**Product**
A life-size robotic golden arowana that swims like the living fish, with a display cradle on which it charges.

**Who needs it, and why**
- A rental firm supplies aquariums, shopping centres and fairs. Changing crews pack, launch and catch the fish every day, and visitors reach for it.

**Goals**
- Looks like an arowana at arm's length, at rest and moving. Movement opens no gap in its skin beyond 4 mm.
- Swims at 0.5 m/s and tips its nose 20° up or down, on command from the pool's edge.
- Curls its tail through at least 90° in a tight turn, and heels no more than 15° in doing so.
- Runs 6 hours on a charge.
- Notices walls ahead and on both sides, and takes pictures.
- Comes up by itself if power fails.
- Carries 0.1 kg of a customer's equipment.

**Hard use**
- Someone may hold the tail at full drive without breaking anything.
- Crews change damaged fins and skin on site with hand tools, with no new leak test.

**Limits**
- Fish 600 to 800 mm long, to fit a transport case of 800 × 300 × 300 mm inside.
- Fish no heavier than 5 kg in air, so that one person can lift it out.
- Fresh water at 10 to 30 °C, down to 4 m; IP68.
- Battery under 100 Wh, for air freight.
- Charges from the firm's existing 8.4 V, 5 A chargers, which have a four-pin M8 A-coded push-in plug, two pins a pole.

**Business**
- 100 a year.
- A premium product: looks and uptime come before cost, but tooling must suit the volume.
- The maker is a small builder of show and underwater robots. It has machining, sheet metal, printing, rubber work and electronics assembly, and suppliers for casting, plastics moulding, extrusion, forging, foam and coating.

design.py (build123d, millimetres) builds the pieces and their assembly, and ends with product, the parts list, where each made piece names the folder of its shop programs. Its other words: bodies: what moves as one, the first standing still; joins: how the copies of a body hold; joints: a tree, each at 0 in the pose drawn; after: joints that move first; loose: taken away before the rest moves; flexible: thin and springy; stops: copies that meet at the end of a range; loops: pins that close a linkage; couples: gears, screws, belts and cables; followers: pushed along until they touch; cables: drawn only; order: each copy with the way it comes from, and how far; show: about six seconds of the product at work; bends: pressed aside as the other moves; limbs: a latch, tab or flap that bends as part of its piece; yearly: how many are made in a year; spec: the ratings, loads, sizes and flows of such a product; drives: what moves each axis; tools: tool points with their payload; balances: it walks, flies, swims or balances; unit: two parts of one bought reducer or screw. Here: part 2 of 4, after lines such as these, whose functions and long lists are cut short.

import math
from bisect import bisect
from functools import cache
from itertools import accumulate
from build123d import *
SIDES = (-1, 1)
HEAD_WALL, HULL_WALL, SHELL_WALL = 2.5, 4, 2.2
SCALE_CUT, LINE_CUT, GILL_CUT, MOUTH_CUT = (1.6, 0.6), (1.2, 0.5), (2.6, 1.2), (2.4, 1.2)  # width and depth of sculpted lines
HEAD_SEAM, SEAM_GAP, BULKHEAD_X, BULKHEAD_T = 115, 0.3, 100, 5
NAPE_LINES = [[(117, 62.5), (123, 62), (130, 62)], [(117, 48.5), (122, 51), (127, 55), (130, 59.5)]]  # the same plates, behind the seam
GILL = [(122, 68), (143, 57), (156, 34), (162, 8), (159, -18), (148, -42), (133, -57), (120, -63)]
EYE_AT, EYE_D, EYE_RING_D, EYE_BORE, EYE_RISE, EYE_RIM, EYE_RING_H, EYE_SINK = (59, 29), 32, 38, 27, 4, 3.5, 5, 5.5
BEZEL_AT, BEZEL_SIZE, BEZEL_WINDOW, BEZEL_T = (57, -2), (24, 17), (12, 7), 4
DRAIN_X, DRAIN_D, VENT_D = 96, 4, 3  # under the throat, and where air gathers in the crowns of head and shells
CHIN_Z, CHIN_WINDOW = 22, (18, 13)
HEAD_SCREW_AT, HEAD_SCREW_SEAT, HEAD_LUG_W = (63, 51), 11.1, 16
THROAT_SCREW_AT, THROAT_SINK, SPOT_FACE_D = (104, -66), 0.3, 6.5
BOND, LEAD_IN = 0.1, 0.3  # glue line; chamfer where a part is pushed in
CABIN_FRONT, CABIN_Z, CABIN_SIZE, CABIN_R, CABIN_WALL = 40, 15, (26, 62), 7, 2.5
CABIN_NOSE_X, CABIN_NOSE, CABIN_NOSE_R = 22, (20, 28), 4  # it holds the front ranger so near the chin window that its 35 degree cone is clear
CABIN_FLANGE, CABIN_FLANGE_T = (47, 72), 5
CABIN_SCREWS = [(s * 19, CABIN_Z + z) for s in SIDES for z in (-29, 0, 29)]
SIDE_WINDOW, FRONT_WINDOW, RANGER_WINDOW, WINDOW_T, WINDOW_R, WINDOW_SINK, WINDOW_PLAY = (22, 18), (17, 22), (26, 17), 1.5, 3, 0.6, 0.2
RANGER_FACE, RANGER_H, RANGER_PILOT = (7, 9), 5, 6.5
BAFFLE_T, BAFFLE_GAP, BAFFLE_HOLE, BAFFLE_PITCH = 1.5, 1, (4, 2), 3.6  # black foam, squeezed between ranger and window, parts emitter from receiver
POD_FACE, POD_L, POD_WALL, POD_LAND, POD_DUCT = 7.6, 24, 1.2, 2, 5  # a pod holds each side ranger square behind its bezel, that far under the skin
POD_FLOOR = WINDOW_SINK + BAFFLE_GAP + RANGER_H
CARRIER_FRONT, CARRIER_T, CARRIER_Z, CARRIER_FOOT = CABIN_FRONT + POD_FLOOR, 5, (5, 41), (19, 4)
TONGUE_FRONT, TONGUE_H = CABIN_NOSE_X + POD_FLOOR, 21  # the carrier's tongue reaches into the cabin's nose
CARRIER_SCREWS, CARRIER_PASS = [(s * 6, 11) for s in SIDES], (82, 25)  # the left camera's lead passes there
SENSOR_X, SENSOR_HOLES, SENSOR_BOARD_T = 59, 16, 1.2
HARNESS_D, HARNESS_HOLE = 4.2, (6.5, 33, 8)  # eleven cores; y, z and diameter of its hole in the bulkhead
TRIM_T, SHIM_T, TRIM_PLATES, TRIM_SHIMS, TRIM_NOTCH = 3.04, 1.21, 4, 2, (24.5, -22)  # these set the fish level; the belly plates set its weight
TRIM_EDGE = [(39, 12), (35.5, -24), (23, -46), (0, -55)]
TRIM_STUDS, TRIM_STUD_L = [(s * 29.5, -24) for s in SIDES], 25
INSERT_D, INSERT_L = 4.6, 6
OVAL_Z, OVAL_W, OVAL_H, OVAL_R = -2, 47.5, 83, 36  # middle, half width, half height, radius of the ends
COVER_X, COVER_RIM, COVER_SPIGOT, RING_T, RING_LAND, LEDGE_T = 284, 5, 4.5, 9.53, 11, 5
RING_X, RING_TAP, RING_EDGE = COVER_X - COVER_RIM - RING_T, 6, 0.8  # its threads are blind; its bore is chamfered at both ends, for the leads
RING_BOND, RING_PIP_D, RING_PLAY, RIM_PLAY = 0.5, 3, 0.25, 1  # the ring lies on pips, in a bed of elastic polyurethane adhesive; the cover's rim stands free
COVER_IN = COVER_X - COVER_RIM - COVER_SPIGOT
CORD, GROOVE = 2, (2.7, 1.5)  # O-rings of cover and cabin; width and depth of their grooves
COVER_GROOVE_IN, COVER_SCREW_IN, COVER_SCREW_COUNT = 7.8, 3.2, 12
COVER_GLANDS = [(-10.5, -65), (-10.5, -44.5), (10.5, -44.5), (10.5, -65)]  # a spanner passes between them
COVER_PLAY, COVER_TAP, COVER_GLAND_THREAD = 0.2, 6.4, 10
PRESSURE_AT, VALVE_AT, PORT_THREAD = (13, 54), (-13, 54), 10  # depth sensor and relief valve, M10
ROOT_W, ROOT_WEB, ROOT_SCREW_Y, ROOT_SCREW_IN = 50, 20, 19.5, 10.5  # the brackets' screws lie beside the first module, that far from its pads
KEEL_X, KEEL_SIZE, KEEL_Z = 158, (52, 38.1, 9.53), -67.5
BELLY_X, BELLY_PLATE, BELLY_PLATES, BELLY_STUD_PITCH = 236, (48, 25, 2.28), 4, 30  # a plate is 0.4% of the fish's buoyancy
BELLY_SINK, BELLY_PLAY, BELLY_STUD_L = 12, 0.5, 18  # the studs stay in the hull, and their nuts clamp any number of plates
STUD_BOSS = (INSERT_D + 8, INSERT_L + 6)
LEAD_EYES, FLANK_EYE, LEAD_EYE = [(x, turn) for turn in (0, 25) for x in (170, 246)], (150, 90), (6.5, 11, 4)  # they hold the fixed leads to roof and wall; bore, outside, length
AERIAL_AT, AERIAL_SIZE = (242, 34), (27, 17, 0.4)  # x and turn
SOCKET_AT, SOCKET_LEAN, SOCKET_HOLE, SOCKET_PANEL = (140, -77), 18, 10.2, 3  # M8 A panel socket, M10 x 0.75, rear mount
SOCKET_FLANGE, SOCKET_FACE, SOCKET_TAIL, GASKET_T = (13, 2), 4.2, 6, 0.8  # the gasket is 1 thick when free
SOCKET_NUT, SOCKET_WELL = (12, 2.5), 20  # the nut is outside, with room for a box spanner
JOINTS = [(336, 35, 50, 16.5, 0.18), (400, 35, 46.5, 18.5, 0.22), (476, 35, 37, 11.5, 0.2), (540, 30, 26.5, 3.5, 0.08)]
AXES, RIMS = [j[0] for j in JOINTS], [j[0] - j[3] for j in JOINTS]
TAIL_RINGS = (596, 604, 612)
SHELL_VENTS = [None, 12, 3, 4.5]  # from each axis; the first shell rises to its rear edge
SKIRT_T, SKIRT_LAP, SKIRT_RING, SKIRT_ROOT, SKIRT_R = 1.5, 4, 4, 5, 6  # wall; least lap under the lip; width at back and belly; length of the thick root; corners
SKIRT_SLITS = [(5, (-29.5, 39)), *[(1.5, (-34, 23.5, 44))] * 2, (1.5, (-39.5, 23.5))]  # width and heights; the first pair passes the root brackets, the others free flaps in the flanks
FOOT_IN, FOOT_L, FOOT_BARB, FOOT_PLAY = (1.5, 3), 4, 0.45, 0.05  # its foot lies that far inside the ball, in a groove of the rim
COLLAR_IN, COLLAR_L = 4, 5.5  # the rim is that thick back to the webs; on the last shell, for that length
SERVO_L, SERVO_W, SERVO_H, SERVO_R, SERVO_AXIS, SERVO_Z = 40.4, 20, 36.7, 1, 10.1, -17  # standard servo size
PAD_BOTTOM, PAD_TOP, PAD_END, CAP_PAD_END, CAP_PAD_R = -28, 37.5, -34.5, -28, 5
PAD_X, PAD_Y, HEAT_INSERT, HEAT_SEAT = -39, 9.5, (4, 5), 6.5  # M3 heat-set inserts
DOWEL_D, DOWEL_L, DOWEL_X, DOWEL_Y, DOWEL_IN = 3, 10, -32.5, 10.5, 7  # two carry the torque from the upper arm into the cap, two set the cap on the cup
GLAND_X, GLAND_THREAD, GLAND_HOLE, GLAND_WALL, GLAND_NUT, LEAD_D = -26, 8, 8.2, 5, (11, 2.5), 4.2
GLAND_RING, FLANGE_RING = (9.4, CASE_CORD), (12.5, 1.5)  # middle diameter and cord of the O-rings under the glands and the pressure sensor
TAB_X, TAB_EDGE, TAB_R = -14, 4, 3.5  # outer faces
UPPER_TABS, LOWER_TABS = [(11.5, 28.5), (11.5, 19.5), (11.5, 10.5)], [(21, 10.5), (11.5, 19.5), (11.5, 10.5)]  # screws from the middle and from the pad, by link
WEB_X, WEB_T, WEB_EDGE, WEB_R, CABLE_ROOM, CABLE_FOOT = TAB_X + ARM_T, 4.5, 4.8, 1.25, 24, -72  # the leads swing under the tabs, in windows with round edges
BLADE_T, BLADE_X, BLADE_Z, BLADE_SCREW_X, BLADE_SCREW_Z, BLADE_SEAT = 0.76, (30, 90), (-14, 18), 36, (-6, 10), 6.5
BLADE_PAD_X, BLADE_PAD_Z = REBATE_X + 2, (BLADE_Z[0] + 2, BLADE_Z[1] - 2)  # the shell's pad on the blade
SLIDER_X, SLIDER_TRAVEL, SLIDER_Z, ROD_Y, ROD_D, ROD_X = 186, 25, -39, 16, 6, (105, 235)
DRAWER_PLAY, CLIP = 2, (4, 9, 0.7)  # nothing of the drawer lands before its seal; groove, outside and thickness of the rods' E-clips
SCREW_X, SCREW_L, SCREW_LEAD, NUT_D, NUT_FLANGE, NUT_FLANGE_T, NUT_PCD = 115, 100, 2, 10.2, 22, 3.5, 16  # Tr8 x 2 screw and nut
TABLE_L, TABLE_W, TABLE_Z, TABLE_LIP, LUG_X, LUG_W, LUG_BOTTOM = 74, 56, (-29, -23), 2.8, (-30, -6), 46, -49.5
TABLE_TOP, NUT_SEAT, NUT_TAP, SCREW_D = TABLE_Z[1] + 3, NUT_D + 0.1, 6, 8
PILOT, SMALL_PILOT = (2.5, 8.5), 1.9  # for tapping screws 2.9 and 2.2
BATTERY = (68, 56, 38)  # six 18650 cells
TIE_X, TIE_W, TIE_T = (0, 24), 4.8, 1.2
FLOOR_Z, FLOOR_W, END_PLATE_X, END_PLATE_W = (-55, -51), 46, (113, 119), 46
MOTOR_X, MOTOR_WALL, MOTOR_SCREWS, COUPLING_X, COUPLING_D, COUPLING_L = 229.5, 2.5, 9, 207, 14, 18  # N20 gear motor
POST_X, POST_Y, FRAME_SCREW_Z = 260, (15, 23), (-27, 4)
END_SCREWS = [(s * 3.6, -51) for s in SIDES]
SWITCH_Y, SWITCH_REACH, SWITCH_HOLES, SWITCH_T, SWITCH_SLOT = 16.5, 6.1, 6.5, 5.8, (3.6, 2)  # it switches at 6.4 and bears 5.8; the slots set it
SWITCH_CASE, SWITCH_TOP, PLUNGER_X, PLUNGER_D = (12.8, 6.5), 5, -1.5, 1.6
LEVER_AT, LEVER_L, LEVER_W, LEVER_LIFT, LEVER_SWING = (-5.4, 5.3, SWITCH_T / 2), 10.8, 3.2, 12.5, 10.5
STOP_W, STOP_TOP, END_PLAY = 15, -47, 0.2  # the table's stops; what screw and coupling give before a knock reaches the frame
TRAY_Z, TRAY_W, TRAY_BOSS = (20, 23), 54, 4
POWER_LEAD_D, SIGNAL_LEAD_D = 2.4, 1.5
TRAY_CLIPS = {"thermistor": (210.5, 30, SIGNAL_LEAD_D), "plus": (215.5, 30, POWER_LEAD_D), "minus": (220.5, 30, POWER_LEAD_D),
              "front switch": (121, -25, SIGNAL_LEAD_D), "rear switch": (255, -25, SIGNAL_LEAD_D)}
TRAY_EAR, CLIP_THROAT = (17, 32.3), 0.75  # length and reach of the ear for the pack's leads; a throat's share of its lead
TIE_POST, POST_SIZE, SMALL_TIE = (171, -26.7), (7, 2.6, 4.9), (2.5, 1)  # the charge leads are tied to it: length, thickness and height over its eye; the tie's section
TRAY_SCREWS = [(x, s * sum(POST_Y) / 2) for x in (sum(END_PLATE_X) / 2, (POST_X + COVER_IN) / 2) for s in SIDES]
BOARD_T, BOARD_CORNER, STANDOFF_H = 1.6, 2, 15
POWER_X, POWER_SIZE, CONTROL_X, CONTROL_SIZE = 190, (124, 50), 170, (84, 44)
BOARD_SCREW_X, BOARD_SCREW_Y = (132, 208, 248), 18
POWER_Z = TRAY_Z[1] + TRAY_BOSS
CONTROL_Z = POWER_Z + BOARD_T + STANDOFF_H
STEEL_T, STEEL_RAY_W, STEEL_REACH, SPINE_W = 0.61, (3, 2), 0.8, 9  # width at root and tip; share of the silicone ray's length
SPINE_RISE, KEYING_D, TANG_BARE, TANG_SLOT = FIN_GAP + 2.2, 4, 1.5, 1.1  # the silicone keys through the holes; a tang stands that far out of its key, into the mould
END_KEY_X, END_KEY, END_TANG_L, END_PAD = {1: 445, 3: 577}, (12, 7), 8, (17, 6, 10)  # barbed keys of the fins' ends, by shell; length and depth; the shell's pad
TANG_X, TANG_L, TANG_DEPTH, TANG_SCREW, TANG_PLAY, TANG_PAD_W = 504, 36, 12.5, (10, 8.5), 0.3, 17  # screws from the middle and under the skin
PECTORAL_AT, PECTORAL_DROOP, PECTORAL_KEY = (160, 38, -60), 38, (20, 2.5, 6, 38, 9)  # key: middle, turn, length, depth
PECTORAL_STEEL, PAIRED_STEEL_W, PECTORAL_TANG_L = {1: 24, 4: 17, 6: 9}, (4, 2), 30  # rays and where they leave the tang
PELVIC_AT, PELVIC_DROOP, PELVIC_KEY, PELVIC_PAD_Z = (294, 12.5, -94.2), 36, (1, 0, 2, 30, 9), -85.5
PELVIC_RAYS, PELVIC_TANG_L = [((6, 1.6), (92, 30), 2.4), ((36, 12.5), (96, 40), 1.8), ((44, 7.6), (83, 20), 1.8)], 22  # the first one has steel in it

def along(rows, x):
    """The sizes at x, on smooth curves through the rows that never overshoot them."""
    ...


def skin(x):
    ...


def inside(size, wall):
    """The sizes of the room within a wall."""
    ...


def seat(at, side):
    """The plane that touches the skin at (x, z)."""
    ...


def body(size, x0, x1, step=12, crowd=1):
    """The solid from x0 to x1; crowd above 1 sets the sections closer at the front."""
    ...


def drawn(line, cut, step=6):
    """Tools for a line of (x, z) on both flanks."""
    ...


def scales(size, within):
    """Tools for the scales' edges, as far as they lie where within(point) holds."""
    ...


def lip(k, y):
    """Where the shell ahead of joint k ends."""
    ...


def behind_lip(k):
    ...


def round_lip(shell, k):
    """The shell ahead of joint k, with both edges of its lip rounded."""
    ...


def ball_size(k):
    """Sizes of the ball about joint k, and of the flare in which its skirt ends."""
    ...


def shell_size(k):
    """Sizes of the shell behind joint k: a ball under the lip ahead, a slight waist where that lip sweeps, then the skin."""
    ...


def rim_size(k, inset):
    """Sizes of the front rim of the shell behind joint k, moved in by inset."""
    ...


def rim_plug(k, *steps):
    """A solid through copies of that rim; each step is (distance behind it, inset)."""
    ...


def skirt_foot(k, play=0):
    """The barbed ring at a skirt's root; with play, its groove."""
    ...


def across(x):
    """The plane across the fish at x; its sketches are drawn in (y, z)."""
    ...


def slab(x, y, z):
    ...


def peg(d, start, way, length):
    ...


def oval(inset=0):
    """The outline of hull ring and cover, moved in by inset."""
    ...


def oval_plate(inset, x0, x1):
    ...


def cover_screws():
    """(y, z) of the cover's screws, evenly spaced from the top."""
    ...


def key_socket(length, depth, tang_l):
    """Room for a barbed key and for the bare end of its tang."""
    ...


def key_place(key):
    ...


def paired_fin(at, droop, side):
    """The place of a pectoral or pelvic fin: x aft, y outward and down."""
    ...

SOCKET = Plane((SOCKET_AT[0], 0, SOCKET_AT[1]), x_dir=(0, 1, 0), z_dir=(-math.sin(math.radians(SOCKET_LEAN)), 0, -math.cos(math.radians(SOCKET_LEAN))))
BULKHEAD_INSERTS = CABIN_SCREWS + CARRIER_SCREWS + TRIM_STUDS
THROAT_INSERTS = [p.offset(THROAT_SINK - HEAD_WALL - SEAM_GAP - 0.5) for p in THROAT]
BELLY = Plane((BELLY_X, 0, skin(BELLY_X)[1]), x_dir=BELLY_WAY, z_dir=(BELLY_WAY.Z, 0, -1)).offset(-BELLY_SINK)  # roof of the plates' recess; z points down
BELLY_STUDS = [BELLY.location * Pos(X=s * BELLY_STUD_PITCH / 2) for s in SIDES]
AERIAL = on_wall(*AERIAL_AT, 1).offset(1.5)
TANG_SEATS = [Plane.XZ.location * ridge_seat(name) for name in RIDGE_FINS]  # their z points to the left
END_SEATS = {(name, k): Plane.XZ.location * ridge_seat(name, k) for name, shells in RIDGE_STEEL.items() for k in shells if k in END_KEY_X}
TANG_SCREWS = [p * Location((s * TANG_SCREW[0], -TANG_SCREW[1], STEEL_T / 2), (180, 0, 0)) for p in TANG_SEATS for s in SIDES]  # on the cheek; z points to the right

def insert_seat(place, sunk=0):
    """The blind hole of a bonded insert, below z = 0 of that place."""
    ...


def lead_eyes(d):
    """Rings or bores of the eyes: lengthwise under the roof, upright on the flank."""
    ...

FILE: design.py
def hull_pads():
    """What stands into the dry room: behind keys, inserts and the belly's recess, and under keel, socket and aerial."""
    keel_l, keel_w, _ = KEEL_SIZE
    (plate_l, plate_w, _), wall, (boss_d, boss_l) = BELLY_PLATE, BELLY_PLAY + HULL_WALL, STUD_BOSS
    pads = [paired_fin(PECTORAL_AT, PECTORAL_DROOP, s) * key_place(PECTORAL_KEY) * slab((-23, 23), (-PECTORAL_KEY[4] - TANG_BARE - 2.5, 5), (-7, 7)) for s in SIDES]
    pads += [peg(INSERT_D + 5, (BULKHEAD_X, y, z), (1, 0, 0), INSERT_L + 2.5) for y, z in CABIN_SCREWS + CARRIER_SCREWS]
    pads += [peg(boss_d, (BULKHEAD_X, y, z), (1, 0, 0), boss_l) for y, z in TRIM_STUDS] + [p * peg(boss_d, (0, 0, 0), (0, 0, -1), boss_l) for p in BELLY_STUDS]
    pads += [peg(ROD_D + 6, (BULKHEAD_X, s * ROD_Y, SLIDER_Z), (1, 0, 0), END_PLATE_X[0] - DRAWER_PLAY - BULKHEAD_X) for s in SIDES]
    pads += [p.location * peg(INSERT_D + 5, (0, 0, 0), (0, 0, -1), INSERT_L + 3) for p in THROAT_INSERTS]
    pads += [slab((x, x + 6), (-keel_w / 2 - 3, keel_w / 2 + 3), (-100, KEEL_Z + 4)) for x in (KEEL_X + 8, KEEL_X + keel_l - 14)]
    pads += [BELLY.location * slab((-plate_l / 2 - wall, plate_l / 2 + wall), (-plate_w / 2 - wall, plate_w / 2 + wall), (-HULL_WALL, BELLY_SINK)),
             AERIAL.location * slab(*[(-v / 2 - 1, v / 2 + 1) for v in AERIAL_SIZE[:2]], (-4, 0)),
             peg(SOCKET_WELL + 6, SOCKET.offset(3).origin, -SOCKET.z_dir, 3 + SOCKET_PANEL + GASKET_T + SOCKET_FLANGE[1])]
    return pads + lead_eyes(LEAD_EYE[1])


def make_hull():
    back, ledge_x, ring_face = BULKHEAD_X + BULKHEAD_T, RING_X - RING_BOND, RING_X + RING_T
    spigot = inside(skin, HEAD_WALL + SEAM_GAP)
    room = lambda x: inside(skin, HULL_WALL + (HEAD_WALL + SEAM_GAP) * min(max((HEAD_SEAM + 25 - x) / 25, 0), 1))(x)
    gill = Edge.make_spline([Vector(p) for p in GILL])
    gill_line = [(p.Y, p.X, 0, 0) for p in (gill @ (1 - k / 20) for k in range(21))]
    gill_x = lambda z: along(gill_line, min(max(z, GILL[-1][1]), GILL[0][1]))[0]
    pectorals = [paired_fin(PECTORAL_AT, PECTORAL_DROOP, s) * key_place(PECTORAL_KEY) for s in SIDES]
    pelvics = [paired_fin(PELVIC_AT, PELVIC_DROOP, s) * key_place(PELVIC_KEY) for s in SIDES]
    pelvic_pad = slab((COVER_X, PELVIC_AT[0] + PELVIC_KEY[0] + PELVIC_KEY[3] / 2 + 2), (-25, 25), (-100, PELVIC_PAD_Z))
    keel_l, keel_w, _ = KEEL_SIZE
    rod_boss = END_PLATE_X[0] - DRAWER_PLAY
    with BuildPart() as hull:
        add(body(skin, HEAD_SEAM, AXES[0]))
        add(behind_lip(0), mode=Mode.SUBTRACT)
        add(body(spigot, BULKHEAD_X, HEAD_SEAM + 2))
        add(body(room, back, ledge_x - LEDGE_T) - hull_pads(), mode=Mode.SUBTRACT)
        add(body(inside(skin, SHELL_WALL), COVER_X + 1, AXES[0] + 1) - pelvic_pad, mode=Mode.SUBTRACT)  # flooded skirt
        add([oval_plate(RING_LAND - RING_EDGE, ledge_x - LEDGE_T - 1, ledge_x + 1), oval_plate(-RING_BOND, ledge_x, ring_face), oval_plate(-RIM_PLAY, ring_face, COVER_X + 2)], mode=Mode.SUBTRACT)
        add([peg(RING_PIP_D, (ledge_x, *p), (1, 0, 0), RING_BOND) for p in cover_screws()[1::2]]
            + [peg(RING_PIP_D, (ring_face, s * y, OVAL_Z + s * z), (-1, 0, 0), RING_T / 2) for s in SIDES
               for y, z in ((OVAL_W + RING_PLAY + RING_PIP_D / 2, 0), (0, OVAL_H + RING_PLAY + RING_PIP_D / 2))])
        add(peg(SOCKET_NUT[0] + 3, SOCKET.origin, -SOCKET.z_dir, SOCKET_PANEL))  # the nut's seat
        add([peg(SOCKET_HOLE, SOCKET.origin, -SOCKET.z_dir, 10), peg(SOCKET_WELL, SOCKET.origin, SOCKET.z_dir, 6),
             SOCKET.location * hexagon(SOCKET_FLANGE[0] + 0.4, -SOCKET_PANEL - 8, -SOCKET_PANEL)], mode=Mode.SUBTRACT)  # the hexagon holds the socket against its nut
        extrude(BELLY * rounded_box(BELLY_PLATE[:2], 4, BELLY_PLAY), amount=BELLY_SINK + 2, dir=BELLY.z_dir, mode=Mode.SUBTRACT)
        add([insert_seat(Plane((BULKHEAD_X, y, z), z_dir=(-1, 0, 0)).location) for y, z in BULKHEAD_INSERTS] + [insert_seat(p) for p in BELLY_STUDS]
            + [insert_seat(p.location, 2) for p in THROAT_INSERTS]
            + [peg(HARNESS_HOLE[2], (BULKHEAD_X, *HARNESS_HOLE[:2]), (1, 0, 0), 10)]
            + lead_eyes(LEAD_EYE[0])
            + [peg(ROD_D + 0.4, (ROD_X[0] - DRAWER_PLAY, s * ROD_Y, SLIDER_Z), (1, 0, 0), 10) for s in SIDES]  # the rods' tips carry the drawer
            + [Solid.make_cone(ROD_D / 2, ROD_D / 2 + 2, 2, Plane((rod_boss - 1.5, s * ROD_Y, SLIDER_Z), z_dir=(1, 0, 0))) for s in SIDES]
            + [slab((KEEL_X, KEEL_X + keel_l), (-keel_w / 2 - 0.2, keel_w / 2 + 0.2), (KEEL_Z, KEEL_Z + 5))]
            + [p * key_socket(*PECTORAL_KEY[3:], PECTORAL_TANG_L) for p in pectorals] + [p * key_socket(*PELVIC_KEY[3:], PELVIC_TANG_L) for p in pelvics], mode=Mode.SUBTRACT)
        free = lambda p: gill_x(p.Z) + 9 < p.X < lip(0, p.Y) - 4 and not (p.Z < -48 and p.X < PECTORAL_AT[0] + 48)
        add(drawn(GILL, GILL_CUT) + [tool for line in NAPE_LINES for tool in drawn(line, LINE_CUT)]
            + scales(skin, lambda x, p: HEAD_SEAM < x < AXES[0] and free(p())), mode=Mode.SUBTRACT)
    return round_lip(hull.part, 0)


def arm_sizes(upper):
    """The face on the pad, and the way from the pad."""
    return (PAD_TOP, 1) if upper else (PAD_BOTTOM, -1)


def tab_y(k, upper):
    """How far the screws in a tab of link k stand from the middle."""
    return (UPPER_TABS if upper else LOWER_TABS)[k][0]


def tab_z(k, upper, out=0):
    """The height of the screws in a tab of link k, moved away from the pad by out."""
    z, way = arm_sizes(upper)
    return z + way * ((UPPER_TABS if upper else LOWER_TABS)[k][1] + out)


def lower_web(k):
    """The leads pass its slot as the shell slides on, and swing in its window."""
    top, roof, slot = tab_z(k, False, -TAB_EDGE), tab_z(k, False, TAB_EDGE + 1), 2 * (tab_y(k, False) - WEB_EDGE)
    with BuildPart() as web:
        with BuildSketch(across(AXES[k] + WEB_X)) as outline:
            with Locations((0, top)):
                Rectangle(120, 80, align=(Align.CENTER, Align.MAX))
                Rectangle(slot, top - roof, align=(Align.CENTER, Align.MAX), mode=Mode.SUBTRACT)
            with Locations((0, roof)):
                RectangleRounded(slot + CABLE_ROOM, roof - CABLE_FOOT, 7, align=(Align.CENTER, Align.MAX), mode=Mode.SUBTRACT)
            fillet([v for v in outline.vertices() if abs(abs(v.X) - slot / 2) + abs(v.Y - roof) < 0.01], 2)
        extrude(amount=WEB_T)
        fillet([e for f in web.faces().filter_by(Axis.X) for e in f.edges() if abs(e.center().Y) < 55 and CABLE_FOOT - 1 < e.center().Z < top - 0.1], WEB_R)
    return web.part


def tail_shell(k):
    """The shell behind joint k; webs in its ball are screwed to the arms' tabs, and the collar in its mouth holds the skirt."""
    axis, rim, web_x = AXES[k], RIMS[k], AXES[k] + WEB_X
    size, last = shell_size(k), k == len(JOINTS) - 1
    end, collar = (TAIL_RINGS[0], rim + COLLAR_L) if last else (AXES[k + 1], web_x + WEB_T)
    (pad_l, pad_depth, pad_w), keys = END_PAD, [p for (_, shell), p in END_SEATS.items() if shell == k]
    pads = [p * slab((-pad_l / 2, pad_l / 2), (-pad_depth, 6), (-pad_w / 2, pad_w / 2)) for p in keys]
    holes = [p * key_socket(*END_KEY, END_TANG_L) for p in keys] + [skirt_foot(k, FOOT_PLAY)]
    if last:
        pads.append(slab((axis + BLADE_PAD_X, end), (BLADE_T / 2, 30), BLADE_PAD_Z))
        holes.append(slab((end - 4, end + 1), (-0.7, BLADE_T / 2), (BLADE_Z[0] - 0.3, BLADE_Z[1] + 0.3)))
        holes += [peg(d, (axis + BLADE_SCREW_X, y, z), (0, 1, 0), 30) for z in BLADE_SCREW_Z for d, y in ((3.4, 0), (7.5, BLADE_SEAT))]
    else:
        pads += [slab((web_x, web_x + WEB_T), (-60, 60), (tab_z(k, True, -TAB_EDGE), 110)), lower_web(k)]
        holes += [peg(3.4, (web_x - 1, s * tab_y(k, upper), tab_z(k, upper)), (1, 0, 0), WEB_T + 2) for upper in (True, False) for s in SIDES]
    if k:
        holes.append(peg(VENT_D, (axis + SHELL_VENTS[k], 0, 60), (0, 0, 1), 40))
    if k == 2:  # the tangs of the dorsal and anal fins are clamped to the left cheeks of their slots
        half = TANG_L / 2 + TANG_PLAY
        pads += [p * slab((-half - 2, half + 2), (-TANG_DEPTH - 1, 3), (-TANG_PAD_W / 2, TANG_PAD_W / 2)) for p in TANG_SEATS]
        holes += [p * slab((-half, half), (-TANG_DEPTH - 2, 4), (-STEEL_T / 2 - 2 * TANG_PLAY, STEEL_T / 2)) for p in TANG_SEATS]
        holes += [insert_seat(p) + p * peg(SPOT_FACE_D, (0, 0, 0), (0, 0, 1), 30) for p in TANG_SCREWS]
    with BuildPart() as room:
        add([body(inside(size, SHELL_WALL), collar, end - SHELL_WALL if last else end + 1, 4, 1.3), rim_plug(k, (-1, COLLAR_IN), (collar - rim + 0.5, COLLAR_IN))])
        add(pads, mode=Mode.SUBTRACT)
    with BuildPart() as shell:
        add(body(size, rim, end, 4, 1.3))
        if not last:
            add(behind_lip(k + 1), mode=Mode.SUBTRACT)
        add(room.part, mode=Mode.SUBTRACT)
        add(holes, mode=Mode.SUBTRACT)
        under_fin = lambda p: abs(p.Y) < 7 and (k == 2 or any((p - key.position).length < pad_l for key in keys))
        free = lambda p: (max(lip(k, p.Y) + 4, rim + COLLAR_L) < p.X < (end if last else lip(k + 1, p.Y)) - 4 and not under_fin(p)
                          and not (last and abs(p.Z - 2) < 17 and abs(p.X - axis - BLADE_SCREW_X) < 9))
        add(scales(size, lambda x, p: rim < x < end and free(p())), mode=Mode.SUBTRACT)
    return shell.part if last else round_lip(shell.part, k + 1)


def make_tail_shell_1():
    return tail_shell(0)


def make_tail_shell_2():
    return tail_shell(1)


def make_tail_shell_3():
    return tail_shell(2)


def make_tail_shell_4():
    return tail_shell(3)


def skirt_plan(k):
    """What a skirt covers, seen from above: up to where the lip stands at either end of the range, and the lap beyond."""
    axis, swing, *_ = JOINTS[k]
    near, far = (Vector(axis, 0) + Vector(lip(k, y) - SKIRT_LAP - axis, y).rotate(Axis.Z, swing) for y in (0, 90))
    ring_x = min(RIMS[k] - SKIRT_RING, near.X + (far.X - near.X) * (SKIRT_R / 2 - near.Y) / (far.Y - near.Y))
    half = [(ring_x, near.Y + (far.Y - near.Y) * (ring_x - near.X) / (far.X - near.X)), (far.X, far.Y), (axis, 90)]
    with BuildSketch() as plan:
        Polygon(*[(x, -y) for x, y in half], *half[::-1], align=None)
        fillet(plan.vertices().filter_by_position(Axis.X, ring_x - 0.1, ring_x + 0.1), SKIRT_R)
    return plan.sketch


def skirt_front(k):
    return AXES[k] - 0.95 * JOINTS[k][2]


def skirt_room(k):
    """The hollow of a skirt; its wall thickens into the foot."""
    size, rim = ball_size(k), RIMS[k]
    thin = inside(size, SKIRT_T)
    root = [a - b for a, b in zip(rim_size(k, FOOT_IN[1]), thin(rim))]
    room = lambda x: tuple(v + more * max(1 - (rim - x) / SKIRT_ROOT, 0) ** 2 for v, more in zip(thin(x), root))
    return body(room, rim, skirt_front(k) - 0.5, -2, 1.3)


def skirt_outside(k):
    wide, heights = SKIRT_SLITS[k]
    with BuildPart() as nose:
        add(body(ball_size(k), skirt_front(k), RIMS[k], 3))
        extrude(skirt_plan(k), amount=120, both=True, mode=Mode.INTERSECT)
        with BuildSketch(Plane.XZ):
            with Locations(*[(RIMS[k] - SKIRT_ROOT / 2, z) for z in heights]):
                SlotOverall(60, wide, align=(Align.MAX, Align.CENTER))
        extrude(amount=60, both=True, mode=Mode.SUBTRACT)
    return nose.part


def skirt(k):
    with BuildPart() as part:
        add(skirt_outside(k))
        add(skirt_room(k), mode=Mode.SUBTRACT)
        add(skirt_foot(k))
    return part.part


def make_skirt_1():
    return skirt(0)


def make_skirt_2():
    return skirt(1)


def make_skirt_3():
    return skirt(2)


def make_skirt_4():
    return skirt(3)


def tail_ring(k):
    """A narrow segment that rides on the fin's blade; its front steps in, so that it can rock as the blade bends."""
    x0, x1 = TAIL_RINGS[k:k + 2]
    with BuildPart() as ring:
        add(body(skin, x0 + 1, x1, 2))
        add(body(inside(skin, 1.2), x0, x0 + 2))
        add(slab((x0 - 1, x1 + 1), (-0.6, 0.6), (BLADE_Z[0] - 0.2, BLADE_Z[1] + 0.2)), mode=Mode.SUBTRACT)
    return ring.part


def make_tail_ring_1():
    return tail_ring(0)


def make_tail_ring_2():
    return tail_ring(1)


# ================================================================ holes and standard parts
PITCHES = {1.6: 0.35, 2: 0.4, 2.5: 0.45, 3: 0.5, 4: 0.7, 8: 1.25, 10: 1.5}
ON_FLOOR = (Align.CENTER, Align.CENTER, Align.MIN)


def tapped(d, start, way, depth):
    """A blind thread, and the tap drill's hole two pitches beyond it."""
    core, way = d - PITCHES[d], Vector(way)
    drilled = depth + 2 * PITCHES[d]
    return peg(d, start, way, depth) + peg(core, start, way, drilled) + Solid.make_cone(core / 2, 0, core / 2 / math.tan(math.radians(70)), Plane(Vector(start) + way * drilled, z_dir=way))


def mouth(d, start, way):
    """The lead-in of a bore."""
    return Solid.make_cone(d / 2 + LEAD_IN, d / 2 - LEAD_IN, 2 * LEAD_IN, Plane(start, z_dir=way))


def turned(*corners):
    with BuildPart() as part:
        with BuildSketch(Plane.XZ):
            Polygon(*corners, align=None)
        revolve(axis=Axis.Z)
    return part.part


def hexagon(flats, z0, z1):
    with BuildPart() as part:
        with BuildSketch(Plane.XY.offset(z0)):
            RegularPolygon(flats / 2, 6, major_radius=False)
        extrude(amount=z1 - z0)
    return part.part


HEADS = {"cap": {2.5: (4.5, 2.5, 2), 3: (5.5, 3, 2.5)}, "button": {3: (5.7, 1.65, 2), 4: (7.6, 2.2, 2.5)},
         "pan": {1.6: (3.2, 1.3, 0), 2: (4, 1.6, 0), 2.2: (4.2, 1.8, 0), 2.9: (5.6, 2.4, 0), 4: (8, 3.1, 0)}}


@cache
def make_screw(kind, d, length):
    across_head, high, key = HEADS[kind][d]
    r = across_head / 2
    top = {"cap": [(r, high * 0.9), (r * 0.9, high)], "button": [(r, high * 0.15), (r * 0.8, high * 0.65), (r * 0.45, high)], "pan": [(r, high * 0.45), (r * 0.6, high)]}[kind]
    point = (0.2, 0.8 * d) if d in (2.2, 2.9) else (0.38 * d, 0.12 * d)
    with BuildPart() as screw:
        add(turned((0, -length), (point[0], -length), (d / 2, point[1] - length), (d / 2, 0), (r, 0), *top, (0, high)))
        with BuildSketch(Plane.XY.offset(high)):
            if key:
                RegularPolygon(key / 2, 6, major_radius=False)
            else:
                Rectangle(r, r / 4)
                Rectangle(r / 4, r)
        extrude(amount=-0.55 * high, mode=Mode.SUBTRACT)
    return screw.part


def make_set_screw(length):
    return turned((0, -length), (1, -length), (1.5, 0.5 - length), (1.5, 0), (0, 0)) - hexagon(1.5, -1.2, 0)


def make_sleeve(bore, outside, z0, z1):
    return turned((bore / 2, z0), (outside / 2, z0), (outside / 2, z1), (bore / 2, z1))


def make_nut(d, flats, high):
    return hexagon(flats, 0, high) - peg(d, (0, 0, 0), (0, 0, 1), high)


def make_pin(d, length, edge=0.5):
    return turned((0, 0), (d / 2 - edge, 0), (d / 2, edge), (d / 2, length - edge), (d / 2 - edge, length), (0, length))


def make_stud(length):
    return turned((0, -length), (1.2, -length), (1.5, 0.3 - length), (1.5, -0.3), (1.2, 0), (0, 0))


def make_clip():
    """E-clip; its mouth opens to -y."""
    groove, outside, thick = CLIP
    return make_sleeve(groove, outside, 0, thick) - slab((-0.42 * groove, 0.42 * groove), (-outside, 0), (0, thick))


def make_standoff():
    return hexagon(5.5, 0, STANDOFF_H) + peg(3, (0, 0, 0), (0, 0, -1), 6) - peg(3, (0, 0, STANDOFF_H), (0, 0, -1), 7)


def ring_groove(d, cord):
    """Room for an O-ring in a flange that bears on z = 0."""
    return make_sleeve(d - 1.35 * cord, d + 1.35 * cord, 0, 0.75 * cord)


def make_flange_ring(d, cord):
    with BuildPart() as ring:
        with Locations((0, 0, 0.75 * cord / 2)):
            Torus(d / 2, cord / 2)
    return ring.part


def make_gland(length):
    """M8 cable gland with that much thread; the cable leaves along +z."""
    with BuildPart() as gland:
        add([turned((0, -length), (4, -length), (4, 0), (4.8, 0), (4.8, 9.5), (3.4, 12), (0, 12)), hexagon(11, 0, 3), hexagon(11, 4.5, 9)])
        add([peg(LEAD_D + 0.1, (0, 0, -length), (0, 0, 1), length + 12), ring_groove(*GLAND_RING)], mode=Mode.SUBTRACT)
    return gland.part


def o_ring(line, cord):
    """An O-ring as it lies in its groove."""
    return Solid.sweep(Face(Wire.make_circle(cord / 2, Plane(line @ 0, x_dir=(0, 0, 1), z_dir=line % 0))), line)


def rounded_box(size, radius, out=0):
    with BuildSketch() as box:
        RectangleRounded(size[0] + 2 * out, size[1] + 2 * out, radius + out)
    return box.sketch.face()


# ================================================================ sensor cabin and trim
CABIN = Location((0, CABIN_Z))
CABIN_SEAL_OUT = 0.5  # middle of the groove, from the cabin's outside
PODS = [seat(BEZEL_AT, s).offset(-POD_FACE) for s in SIDES]
RANGERS = [p.offset(-POD_FLOOR) for p in PODS] + [Plane((TONGUE_FRONT, 0, CHIN_Z), x_dir=(0, 0, 1), z_dir=(-1, 0, 0))]
RANGER_SCREWS = [p.location * Pos(X=s * SENSOR_HOLES / 2) for p in RANGERS for s in SIDES]


def make_sensor_cabin():
    flange_x, side = BULKHEAD_X - CABIN_FLANGE_T, CABIN_SIZE[0] / 2
    x, z = HEAD_SCREW_AT
    box = lambda at, out: across(at) * CABIN * rounded_box(CABIN_SIZE, CABIN_R, out)
    nose = lambda at, out: across(at) * Pos(Y=CHIN_Z) * rounded_box(CABIN_NOSE, CABIN_NOSE_R, out)
    with BuildPart() as cabin:
        extrude(box(CABIN_FRONT, 0), amount=flange_x - CABIN_FRONT)
        extrude(nose(CABIN_NOSE_X, 0), amount=CABIN_FRONT - CABIN_NOSE_X)
        extrude(across(flange_x) * CABIN * rounded_box(CABIN_FLANGE, 8), amount=CABIN_FLANGE_T)
        with BuildSketch(Plane.XZ):
            with Locations((x, z - 2)):
                RectangleRounded(12, 13, 4)
        extrude(amount=HEAD_LUG_W / 2, both=True)
        for pod in PODS:
            extrude(pod * rounded_box(RANGER_WINDOW, WINDOW_R, POD_WALL), amount=POD_L, dir=-pod.z_dir)
            extrude(pod * rounded_box(RANGER_WINDOW, WINDOW_R, WINDOW_PLAY), amount=WINDOW_SINK, dir=-pod.z_dir, mode=Mode.SUBTRACT)
            extrude(pod * rounded_box(RANGER_WINDOW, WINDOW_R, -POD_LAND), amount=POD_FLOOR, dir=-pod.z_dir, mode=Mode.SUBTRACT)
            add(peg(POD_DUCT, pod.origin, -pod.z_dir, POD_L), mode=Mode.SUBTRACT)
        add([p * peg(SMALL_PILOT, (0, 0, 0), (0, 0, -1), RANGER_PILOT) for p in RANGER_SCREWS[:4]], mode=Mode.SUBTRACT)
        extrude(box(CABIN_FRONT + CABIN_WALL, -CABIN_WALL), amount=BULKHEAD_X, mode=Mode.SUBTRACT)
        extrude(nose(CABIN_NOSE_X + CABIN_WALL, -CABIN_WALL), amount=CABIN_FRONT - CABIN_NOSE_X, mode=Mode.SUBTRACT)
        extrude(box(BULKHEAD_X, CABIN_SEAL_OUT + GROOVE[0] / 2) - box(BULKHEAD_X, CABIN_SEAL_OUT - GROOVE[0] / 2), amount=-GROOVE[1], dir=(1, 0, 0), mode=Mode.SUBTRACT)
        add([peg(3.4, (flange_x, *p), (1, 0, 0), CABIN_FLANGE_T) for p in CABIN_SCREWS]
            + [peg(INSERT_D + BOND, (x, s * HEAD_LUG_W / 2, z), (0, -s, 0), INSERT_L + 1) for s in SIDES], mode=Mode.SUBTRACT)
        with BuildSketch(Plane.XZ.offset(side - WINDOW_SINK), Plane.XZ.offset(-side)):
            with Locations((SENSOR_X, EYE_AT[1])):
                RectangleRounded(*(v + 2 * WINDOW_PLAY for v in SIDE_WINDOW), WINDOW_R + WINDOW_PLAY)
        with BuildSketch(across(CABIN_NOSE_X)):
            with Locations((0, CHIN_Z)):
                RectangleRounded(*(v + 2 * WINDOW_PLAY for v in FRONT_WINDOW), WINDOW_R + WINDOW_PLAY)
        extrude(amount=WINDOW_SINK, mode=Mode.SUBTRACT)
        with BuildSketch(Plane.XZ):
            with Locations((SENSOR_X, EYE_AT[1])):
                Circle(6)
        extrude(amount=side, both=True, mode=Mode.SUBTRACT)
        with BuildSketch(across(CABIN_NOSE_X)):
            with Locations((0, CHIN_Z)):
                RectangleRounded(12, 10, 2)
        extrude(amount=CABIN_WALL, mode=Mode.SUBTRACT)
    return cabin.part


def make_window(size):
    with BuildPart() as window:
        with BuildSketch():
            RectangleRounded(*size, WINDOW_R)
        extrude(amount=WINDOW_T)
    return window.part


def make_side_window():
    return make_window(SIDE_WINDOW)


def make_front_window():
    return make_window(FRONT_WINDOW)


def make_ranger_window():
    return make_window(RANGER_WINDOW)


def make_ranger_baffle():
    with BuildPart() as baffle:
        with BuildSketch():
            RectangleRounded(*RANGER_FACE, 1)
            with GridLocations(1, BAFFLE_PITCH, 1, 2):
                SlotOverall(*BAFFLE_HOLE, mode=Mode.SUBTRACT)
        extrude(amount=BAFFLE_T)
    return baffle.part


SENSOR_BOLTS = [(SENSOR_X, EYE_AT[1] + s * SENSOR_HOLES / 2) for s in SIDES]


def make_sensor_carrier():
    foot_x = BULKHEAD_X - CARRIER_FOOT[1]
    with BuildPart() as carrier:
        add(slab((CARRIER_FRONT, foot_x), (-CARRIER_T / 2, CARRIER_T / 2), CARRIER_Z))
        add(slab((TONGUE_FRONT, CARRIER_FRONT), (-CARRIER_T / 2, CARRIER_T / 2), (CHIN_Z - TONGUE_H / 2, CHIN_Z + TONGUE_H / 2)))
        with BuildSketch(across(foot_x)):
            with Locations((0, sum(CARRIER_Z) / 2)):
                RectangleRounded(CARRIER_FOOT[0], CARRIER_Z[1] - CARRIER_Z[0], 2)
            with Locations(*CARRIER_SCREWS):
                Circle(1.7, mode=Mode.SUBTRACT)
            with Locations((HARNESS_HOLE[0] + 3, HARNESS_HOLE[1] + 3)):
                RectangleRounded(HARNESS_HOLE[2] + 6, HARNESS_HOLE[2] + 8, 2, mode=Mode.SUBTRACT)
        extrude(amount=CARRIER_FOOT[1])
        add([peg(2.4, (x, -5, z), (0, 1, 0), 10) for x, z in SENSOR_BOLTS] + [peg(6, (CARRIER_PASS[0], -5, CARRIER_PASS[1]), (0, 1, 0), 10)]
            + [p * peg(SMALL_PILOT, (0, 0, 0), (0, 0, -1), RANGER_PILOT) for p in RANGER_SCREWS[4:]], mode=Mode.SUBTRACT)
    return carrier.part


def sensor_board(width):
    with BuildPart() as board:
        Box(SENSOR_HOLES + 5, width, SENSOR_BOARD_T, align=ON_FLOOR)
        add([peg(2.3, (s * SENSOR_HOLES / 2, 0, 0), (0, 0, 1), SENSOR_BOARD_T) for s in SIDES], mode=Mode.SUBTRACT)
    return board.part


def make_ranger():
    return sensor_board(12) + slab(*[(-v / 2, v / 2) for v in RANGER_FACE], (SENSOR_BOARD_T, RANGER_H))


def make_camera():
    return sensor_board(18) + peg(8, (0, 0, SENSOR_BOARD_T), (0, 0, 1), 6)

def trim(thickness):
    """A horseshoe round the cabin; plates and shims are taken off the studs until the fish lies level."""
    top, flank, low, bottom = TRIM_EDGE
    with BuildPart() as plate:
        with BuildSketch() as outline:
            with BuildLine():
                ThreePointArc(top, flank, low)
                ThreePointArc(low, bottom, (-low[0], low[1]))
                ThreePointArc(*[(-y, z) for y, z in (low, flank, top)])
                Line((-top[0], top[1]), top)
            make_face()
            with Locations((0, TRIM_NOTCH[1])):
                RectangleRounded(2 * TRIM_NOTCH[0], 80, 9, align=(Align.CENTER, Align.MIN), mode=Mode.SUBTRACT)
            fillet(outline.vertices().group_by(Axis.Y)[-1], 2)
            with Locations(*TRIM_STUDS):
                Circle(2, mode=Mode.SUBTRACT)
        extrude(amount=thickness)
    return plate.part


def make_trim_plate():
    return trim(TRIM_T)


def make_trim_shim():
    return trim(SHIM_T)


def make_keel():
    with BuildPart() as keel:
        Box(*KEEL_SIZE, align=(Align.MIN, Align.CENTER, Align.MIN))
    return keel.part


def make_belly_plate():
    """Plates are taken off the studs, from outside, until the fish barely floats."""
    with BuildPart() as plate:
        with BuildSketch():
            RectangleRounded(*BELLY_PLATE[:2], 4)
            with GridLocations(BELLY_STUD_PITCH, 1, 2, 1):
                Circle(1.7, mode=Mode.SUBTRACT)
        extrude(amount=BELLY_PLATE[2])
    return plate.part


def make_socket():
    """Sealed panel socket, M8 A-coded, with an M10 x 0.75 thread; z = 0 is the outside of the panel."""
    flats, thick = SOCKET_FLANGE
    under, face = -SOCKET_PANEL - GASKET_T, SOCKET_FACE
    tail = under - thick - SOCKET_TAIL
    return turned((0, tail), (4.5, tail), (4.5, under), (5, under), (5, face - 0.4), (4.6, face), (4, face), (4, face - 7), (0, face - 7)) + hexagon(flats, under - thick, under)


def make_aerial():
    with BuildPart() as aerial:
        Box(*AERIAL_SIZE, align=ON_FLOOR)
    return aerial.part


# ================================================================ hull ring and cover; their z runs aft
def make_hull_ring():
    with BuildPart() as ring:
        extrude(Face(oval(), [oval(RING_LAND)]), amount=RING_T, dir=(0, 0, 1))
        chamfer([e for f in ring.faces().filter_by(Plane.XY) for e in f.inner_wires()[0].edges()], RING_EDGE)
        add([tapped(3, (y, z, RING_T), (0, 0, -1), RING_TAP) for y, z in cover_screws()], mode=Mode.SUBTRACT)
    return ring.part


FRAME_SCREWS = [(s * sum(POST_Y) / 2, z) for s in SIDES for z in FRAME_SCREW_Z]
ROOT_SCREWS = [(s * ROOT_SCREW_Y, z) for z in (PAD_TOP - ROOT_SCREW_IN, PAD_BOTTOM + ROOT_SCREW_IN) for s in SIDES]


def make_hull_cover():
    """z = 0 is the face that seals on the ring."""
    wide, deep = GROOVE
    with BuildPart() as cover:
        extrude(Face(oval()), amount=COVER_RIM, dir=(0, 0, 1))
        extrude(Face(oval(RING_LAND + COVER_PLAY)), amount=COVER_SPIGOT, dir=(0, 0, -1))
        chamfer(cover.edges().group_by(Axis.Z)[0], LEAD_IN)
        extrude(Face(oval(COVER_GROOVE_IN - wide / 2), [oval(COVER_GROOVE_IN + wide / 2)]), amount=deep, dir=(0, 0, 1), mode=Mode.SUBTRACT)
        with Locations(*[(y, z, COVER_RIM) for y, z in cover_screws()]):
            Hole(1.7)
        with Locations(*[(y, z, COVER_RIM) for y, z in COVER_GLANDS]):
            Hole(4)  # M8 glands
        with Locations((*PRESSURE_AT, COVER_RIM), (*VALVE_AT, COVER_RIM)):
            Hole(5)  # M10
        add([tapped(4, (y, z, COVER_RIM), (0, 0, -1), COVER_TAP) for y, z in ROOT_SCREWS] + [tapped(3, (y, z, -COVER_SPIGOT), (0, 0, 1), COVER_TAP) for y, z in FRAME_SCREWS], mode=Mode.SUBTRACT)
    return cover.part


def port_body():
    return hexagon(16, 0, 7) + peg(10, (0, 0, 0), (0, 0, -1), PORT_THREAD) - ring_groove(*FLANGE_RING)


def make_pressure_sensor():
    return port_body() - peg(4, (0, 0, 7), (0, 0, -1), 2)


def make_relief_valve():
    """It lets a failing cell's gas out; with its plug unscrewed, it takes the hose of the vacuum test."""
    return port_body() + peg(12, (0, 0, 7), (0, 0, 1), 4) - [peg(5, (0, 0, -PORT_THREAD), (0, 0, 1), PORT_THREAD), hexagon(4, 8, 11)]


# ================================================================ pitch slider, tray and boards
def make_slider_frame():
    wall_x, half = MOTOR_X - MOTOR_WALL, FLOOR_W / 2
    with BuildPart() as frame:
        add(slab((END_PLATE_X[1], COVER_IN), (-half, half), FLOOR_Z))
        add(slab((POST_X - 7, COVER_IN), (-POST_Y[0], POST_Y[0]), FLOOR_Z), mode=Mode.SUBTRACT)  # the servo leads rise here
        add([slab(x, (-STOP_W / 2, STOP_W / 2), (FLOOR_Z[1], STOP_TOP)) for x in ((END_PLATE_X[1], STOPS[0]), (STOPS[1], STOPS[1] + 6))])
        add(slab((COUPLING_X + COUPLING_L + END_PLAY, wall_x), (-2.5, 2.5), (FLOOR_Z[1], SLIDER_Z - 2.5)))  # stops the coupling
        add(slab((wall_x, MOTOR_X), (-half, half), (FLOOR_Z[1], SLIDER_Z + 7)))
        for s in SIDES:
            add(slab((wall_x, ROD_X[1] + 3), sorted((s * (ROD_Y - 6), s * half)), (FLOOR_Z[1], SLIDER_Z + 7)))
            add(slab((POST_X, COVER_IN), sorted(s * y for y in POST_Y), (FLOOR_Z[1], TRAY_Z[0])))
            with BuildSketch(Plane.XZ.offset(-s * (half - 2))):  # gusset
                Polygon((ROD_X[1] + 3, FLOOR_Z[1]), (POST_X, FLOOR_Z[1]), (POST_X, SLIDER_Z + 7), (ROD_X[1] + 3, SLIDER_Z + 7), align=None)
            extrude(amount=2, both=True)
        add([peg(ROD_D + 0.2, (wall_x, s * ROD_Y, SLIDER_Z), (1, 0, 0), ROD_X[1] - wall_x) for s in SIDES]
            + [peg(d, (wall_x, y, SLIDER_Z), (1, 0, 0), MOTOR_WALL) for d, y in ((4.4, 0), (2, -MOTOR_SCREWS / 2), (2, MOTOR_SCREWS / 2))]
            + [peg(3.4, (POST_X, *p), (1, 0, 0), 20) for p in FRAME_SCREWS] + [peg(PILOT[0], (END_PLATE_X[1], *p), (1, 0, 0), 8) for p in END_SCREWS]
            + [peg(PILOT[0], (x, y, TRAY_Z[0]), (0, 0, -1), PILOT[1]) for x, y in TRAY_SCREWS[2:]], mode=Mode.SUBTRACT)
        add(peg(SIGNAL_LEAD_D + 1, (wall_x, -SWITCH_Y, SWITCH_LEAD_Z), (1, 0, 0), ROD_X[1] + 3 - wall_x), mode=Mode.SUBTRACT)  # the rear switch's lead
        with BuildSketch(Plane.XY.offset(FLOOR_Z[0])):
            with Locations(*[(p.position.X, p.position.Y) for p in SWITCH_SCREWS]):
                SlotOverall(*SWITCH_SLOT)
        extrude(amount=FLOOR_Z[1] - FLOOR_Z[0], mode=Mode.SUBTRACT)
    return frame.part


STOPS = [SLIDER_X + x + s * SLIDER_TRAVEL for x, s in zip(LUG_X, SIDES)]
SWITCHES = [Location((x + s * SWITCH_REACH, -SWITCH_Y, FLOOR_Z[1]), (0, 0, 90 * s)) for x, s in zip(STOPS, SIDES)]
SWITCH_SCREWS = [p * Location((s * SWITCH_HOLES / 2, 0, SWITCH_T)) for p in SWITCHES for s in SIDES]
SWITCH_LEAD_Z = FLOOR_Z[1] + SWITCH_T / 2
SCREW_SEAT = (SCREW_D + 0.1, SCREW_X - END_PLAY - END_PLATE_X[0])  # diameter and floor


def make_end_plate():
    """Front of the drawer, drawn in (y, z); the lead screw's tip runs in its blind bore."""
    with BuildPart() as plate:
        with BuildSketch() as outline:
            with Locations((0, (FLOOR_Z[0] - 1 + TRAY_Z[0]) / 2)):
                Rectangle(END_PLATE_W, TRAY_Z[0] - FLOOR_Z[0] + 1)
            fillet(outline.vertices().group_by(Axis.Y)[0], 8)
            with Locations((0, -6)):
                RectangleRounded(END_PLATE_W - 18, 36, 6, mode=Mode.SUBTRACT)
        extrude(amount=END_PLATE_X[1] - END_PLATE_X[0])
        add([peg(d, (y, z, 0), (0, 0, 1), 10) for d, y, z in [(ROD_D, -ROD_Y, SLIDER_Z), (ROD_D, ROD_Y, SLIDER_Z), *((3.1, *p) for p in END_SCREWS)]]
            + [peg(SCREW_SEAT[0], (0, SLIDER_Z, SCREW_SEAT[1]), (0, 0, 1), 10)]
            + [peg(PILOT[0], (y, TRAY_Z[0], x - END_PLATE_X[0]), (0, -1, 0), PILOT[1]) for x, y in TRAY_SCREWS[:2]], mode=Mode.SUBTRACT)
    return plate.part


CLIP_X = END_PLATE_X[1] + 0.3


def make_guide_rod():
    """Its clip lies behind the end plate, and keeps it in the frame's pocket."""
    groove, _, thick = CLIP
    return make_pin(ROD_D - 0.04, ROD_X[1] - ROD_X[0]) - make_sleeve(groove, ROD_D, CLIP_X - ROD_X[0], CLIP_X - ROD_X[0] + thick + 0.05)


def make_slider_table():
    """The moving weight; x = 0 is its middle."""
    with BuildPart() as table:
        add(slab((-TABLE_L / 2, TABLE_L / 2), (-TABLE_W / 2, TABLE_W / 2), (TABLE_Z[0], TABLE_TOP)))
        add(slab((TABLE_LIP - TABLE_L / 2, TABLE_L / 2 - TABLE_LIP), (-TABLE_W, TABLE_W), (TABLE_Z[1], 0)), mode=Mode.SUBTRACT)
        add(slab(LUG_X, (-LUG_W / 2, LUG_W / 2), (LUG_BOTTOM, TABLE_Z[0])))
        add([peg(NUT_SEAT, (LUG_X[0], 0, SLIDER_Z), (1, 0, 0), 30)] + [peg(ROD_D, (LUG_X[0], s * ROD_Y, SLIDER_Z), (1, 0, 0), 30) for s in SIDES]
            + [mouth(d, (LUG_X[0], y, SLIDER_Z), (1, 0, 0)) for d, y in ((NUT_SEAT, 0), (ROD_D, -ROD_Y), (ROD_D, ROD_Y))]
            + [tapped(3, (LUG_X[0], s * NUT_PCD / 2, SLIDER_Z), (1, 0, 0), NUT_TAP) for s in SIDES], mode=Mode.SUBTRACT)
    return table.part


def make_lead_nut():
    """Flange on z = 0, body toward -z; its flange has two flats."""
    with BuildPart() as nut:
        with BuildSketch():
            Circle(NUT_FLANGE / 2)
            Rectangle(NUT_FLANGE + 1, 14, mode=Mode.INTERSECT)
            with GridLocations(NUT_PCD, 1, 2, 1):
                Circle(1.7, mode=Mode.SUBTRACT)
        extrude(amount=NUT_FLANGE_T)
        add(peg(NUT_D, (0, 0, 0), (0, 0, -1), 11.5))
        Cylinder(4.02, 40, mode=Mode.SUBTRACT)
    return nut.part


COUPLING_SCREWS = [(COUPLING_X + 4, 3.96, 3), (COUPLING_X + COUPLING_L - 3, 1, 5)]  # x, radius at the tip, length


def make_coupling():
    """Rigid coupling, 8 to 3 mm, about the slider's axis."""
    with BuildPart() as coupling:
        add(peg(COUPLING_D, (COUPLING_X, 0, 0), (1, 0, 0), COUPLING_L))
        add([peg(SCREW_D, (COUPLING_X, 0, 0), (1, 0, 0), SCREW_X + SCREW_L - COUPLING_X), peg(3.02, (COUPLING_X, 0, 0), (1, 0, 0), COUPLING_L)]
            + [peg(3, (x, -0.5, 0), (0, -1, 0), 10) for x, _, _ in COUPLING_SCREWS], mode=Mode.SUBTRACT)
    return coupling.part


def make_gear_motor():
    """N20 with encoder; the shaft points to +z."""
    with BuildPart() as motor:
        add(slab((-6, 6), (-5, 5), (-9, 0)))
        with BuildSketch(Plane.XY.offset(-9)):
            Circle(6)
            Rectangle(13, 10, mode=Mode.INTERSECT)
        extrude(amount=-15)
        add([peg(4, (0, 0, 0), (0, 0, 1), 0.8), peg(5, (0, 0, -24), (0, 0, -1), 5), slab((-6, 6), (-5, 5), (-27, -26)), peg(7.6, (0, 0, -29), (0, 0, -1), 3)])
        add([peg(3.06, (0, 0, 1), (0, 0, -1), 5.6)] + [peg(1.6, (s * MOTOR_SCREWS / 2, 0, 0), (0, 0, -1), 2.2) for s in SIDES], mode=Mode.SUBTRACT)
    return motor.part


def make_gear_motor_shaft():
    return peg(3, (0, 0, -4.5), (0, 0, 1), 14.5) - slab((1, 2), (-2, 2), (1, 11))


def make_switch():
    """Subminiature microswitch 13 x 6 on its side; the lever lies at +y."""
    x, y, z = LEVER_AT
    middle = SWITCH_TOP - SWITCH_CASE[1] / 2
    with BuildPart() as case:
        with Locations((0, middle, z)):
            Box(*SWITCH_CASE, SWITCH_T)
        chamfer(case.edges().filter_by(Axis.Z), 0.4)
        with Locations(*[(s * SWITCH_HOLES / 2, 0, z) for s in SIDES]):
            Cylinder(1, SWITCH_T, mode=Mode.SUBTRACT)
        with Locations((PLUNGER_X, SWITCH_TOP - 1.4, z)):
            Box(PLUNGER_D + 0.9, 2.8, PLUNGER_D + 0.1, mode=Mode.SUBTRACT)
        with Locations(LEVER_AT):
            Cylinder(0.65, LEVER_W + 0.2, mode=Mode.SUBTRACT)
        with BuildSketch(Plane.XY.offset(SWITCH_T - 1.2)):  # joint of case and cover
            with Locations((0, middle)):
                Rectangle(*SWITCH_CASE)
                Rectangle(SWITCH_CASE[0] - 0.4, SWITCH_CASE[1] - 0.4, mode=Mode.SUBTRACT)
        extrude(amount=0.15, mode=Mode.SUBTRACT)
    return case.part


def make_switch_lever():
    x, y, z = LEVER_AT
    foot, top = SWITCH_TOP - 1, (PLUNGER_X - x) * math.tan(math.radians(LEVER_LIFT)) + y - 0.1
    with BuildPart() as lever:
        with Locations(Location(LEVER_AT, (0, 0, LEVER_LIFT))):
            Cylinder(0.6, LEVER_W)
            Box(LEVER_L, 0.3, LEVER_W, align=(Align.MIN, Align.CENTER, Align.CENTER))
        with Locations(Location((PLUNGER_X, (top + foot) / 2, z), (90, 0, 0))):
            Cylinder(PLUNGER_D / 2, top - foot)
    return lever.part


def make_switch_terminals():
    with BuildPart() as pins:
        with Locations(*[(k * 5.08, SWITCH_TOP - SWITCH_CASE[1], SWITCH_T / 2) for k in (-1, 0, 1)]):
            Box(0.5, 3.5, 1.2, align=(Align.CENTER, Align.MAX, Align.CENTER))
    return pins.part


def battery_outline(out=0):
    """Pack and table together, in (y, z)."""
    with BuildSketch() as outline:
        with Locations((0, (TABLE_Z[0] + TABLE_Z[1] + BATTERY[2]) / 2)):
            Rectangle(BATTERY[1] + 2 * out, BATTERY[2] + TABLE_Z[1] - TABLE_Z[0] + 2 * out)
        fillet(outline.vertices().group_by(Axis.Y)[-1], 9 + out)
    return outline.sketch


def make_battery():
    with BuildPart() as pack:
        Box(*BATTERY, align=ON_FLOOR)
        fillet(pack.edges().filter_by(Axis.X), 9)
    return pack.part


def make_battery_tie():
    with BuildPart() as tie:
        extrude(battery_outline(TIE_T) - battery_outline(), amount=TIE_W / 2, both=True)
        add(slab((-BATTERY[1] / 2 - 5, -BATTERY[1] / 2 - 0.5), (-4, 2), (-3.8, 3.8)))
    return tie.part


BOARD_SCREWS = [(x, s * BOARD_SCREW_Y) for x in BOARD_SCREW_X for s in SIDES]
POWER_TOP, CONTROL_TOP = POWER_Z + BOARD_T, CONTROL_Z + BOARD_T
TIED = Vector(TIE_POST[0], TIE_POST[1] + POWER_LEAD_D / 2, POWER_TOP + 1.5 * SMALL_TIE[1] + POST_SIZE[2] / 2)  # middle of post and leads together


def make_lead_tie():
    (wide, thick), (_, post_t, high) = SMALL_TIE, POST_SIZE
    with BuildPart() as tie:
        with BuildSketch():
            RectangleRounded(post_t + POWER_LEAD_D + 2 * thick, high + 2 * thick, 1.5 * thick)
            Rectangle(post_t + POWER_LEAD_D, high, mode=Mode.SUBTRACT)
        extrude(amount=wide / 2, both=True)
        add(slab((-1, 3), (high / 2, high / 2 + 3.5), (-2.2, 2.2)))
    return tie.part


def make_tray():
    (ear_l, ear_y), (post_l, post_t, post_h), (tie_w, tie_t) = TRAY_EAR, POST_SIZE, SMALL_TIE
    with BuildPart() as tray:
        with BuildSketch(Plane.XY.offset(TRAY_Z[0])):
            with Locations(((END_PLATE_X[0] + COVER_IN) / 2, 0)):
                RectangleRounded(COVER_IN - END_PLATE_X[0] - 0.5, TRAY_W, 4)
            with Locations((COVER_IN, 0)):
                RectangleRounded(2 * (COVER_IN - POST_X + 7), 2 * POST_Y[0], 3, mode=Mode.SUBTRACT)
            with Locations((150, 0), (188, 0), (226, 0)):
                RectangleRounded(32, 24, 5, mode=Mode.SUBTRACT)
            with Locations(*TRAY_SCREWS):
                Circle(1.6, mode=Mode.SUBTRACT)
            with Locations((TRAY_CLIPS["plus"][0], ear_y)):
                RectangleRounded(ear_l, 10, 1.5, align=(Align.CENTER, Align.MAX))
            for x, y, d in TRAY_CLIPS.values():
                with Locations((x, y)):
                    Circle(d / 2 + 0.1, mode=Mode.SUBTRACT)
                    Rectangle(CLIP_THROAT * d, 5, align=(Align.CENTER, Align.MIN if y > 0 else Align.MAX), mode=Mode.SUBTRACT)
        extrude(amount=TRAY_Z[1] - TRAY_Z[0])
        with BuildSketch(Plane.XZ.offset(-TIE_POST[1])):
            with Locations((TIED.X, TRAY_Z[0])):
                Rectangle(post_l, TIED.Z + post_h / 2 - TRAY_Z[0], align=(Align.CENTER, Align.MIN))
            with Locations((TIED.X, TIED.Z - post_h / 2 - tie_t)):
                Rectangle(tie_w + 0.5, 2 * tie_t, mode=Mode.SUBTRACT)
        extrude(amount=post_t / 2, both=True)
        add([peg(8.5, (x, y, TRAY_Z[1]), (0, 0, 1), TRAY_BOSS) for x, y in BOARD_SCREWS])
        add([peg(HEAT_INSERT[0], (x, y, POWER_Z), (0, 0, -1), 10) for x, y in BOARD_SCREWS], mode=Mode.SUBTRACT)
    return tray.part


def board(middle, size):
    with BuildPart() as bare:
        with BuildSketch():
            RectangleRounded(*size, BOARD_CORNER)
            with Locations(*[(x - middle, y) for x, y in BOARD_SCREWS if abs(x - middle) < size[0] / 2]):
                Circle(1.6, mode=Mode.SUBTRACT)
        extrude(amount=BOARD_T)
    return bare.part


def make_power_board():
    return board(POWER_X, POWER_SIZE)


def make_control_board():
    return board(CONTROL_X, CONTROL_SIZE)


# ================================================================ servo module and links
NEST_TOP = SERVO_Z + SERVO_H
PAD_SCREWS = [(PAD_X, s * PAD_Y) for s in SIDES]  # the case's dowels lie in line with them
PAD_DOWELS = [(DOWEL_X, s * DOWEL_Y) for s in SIDES]
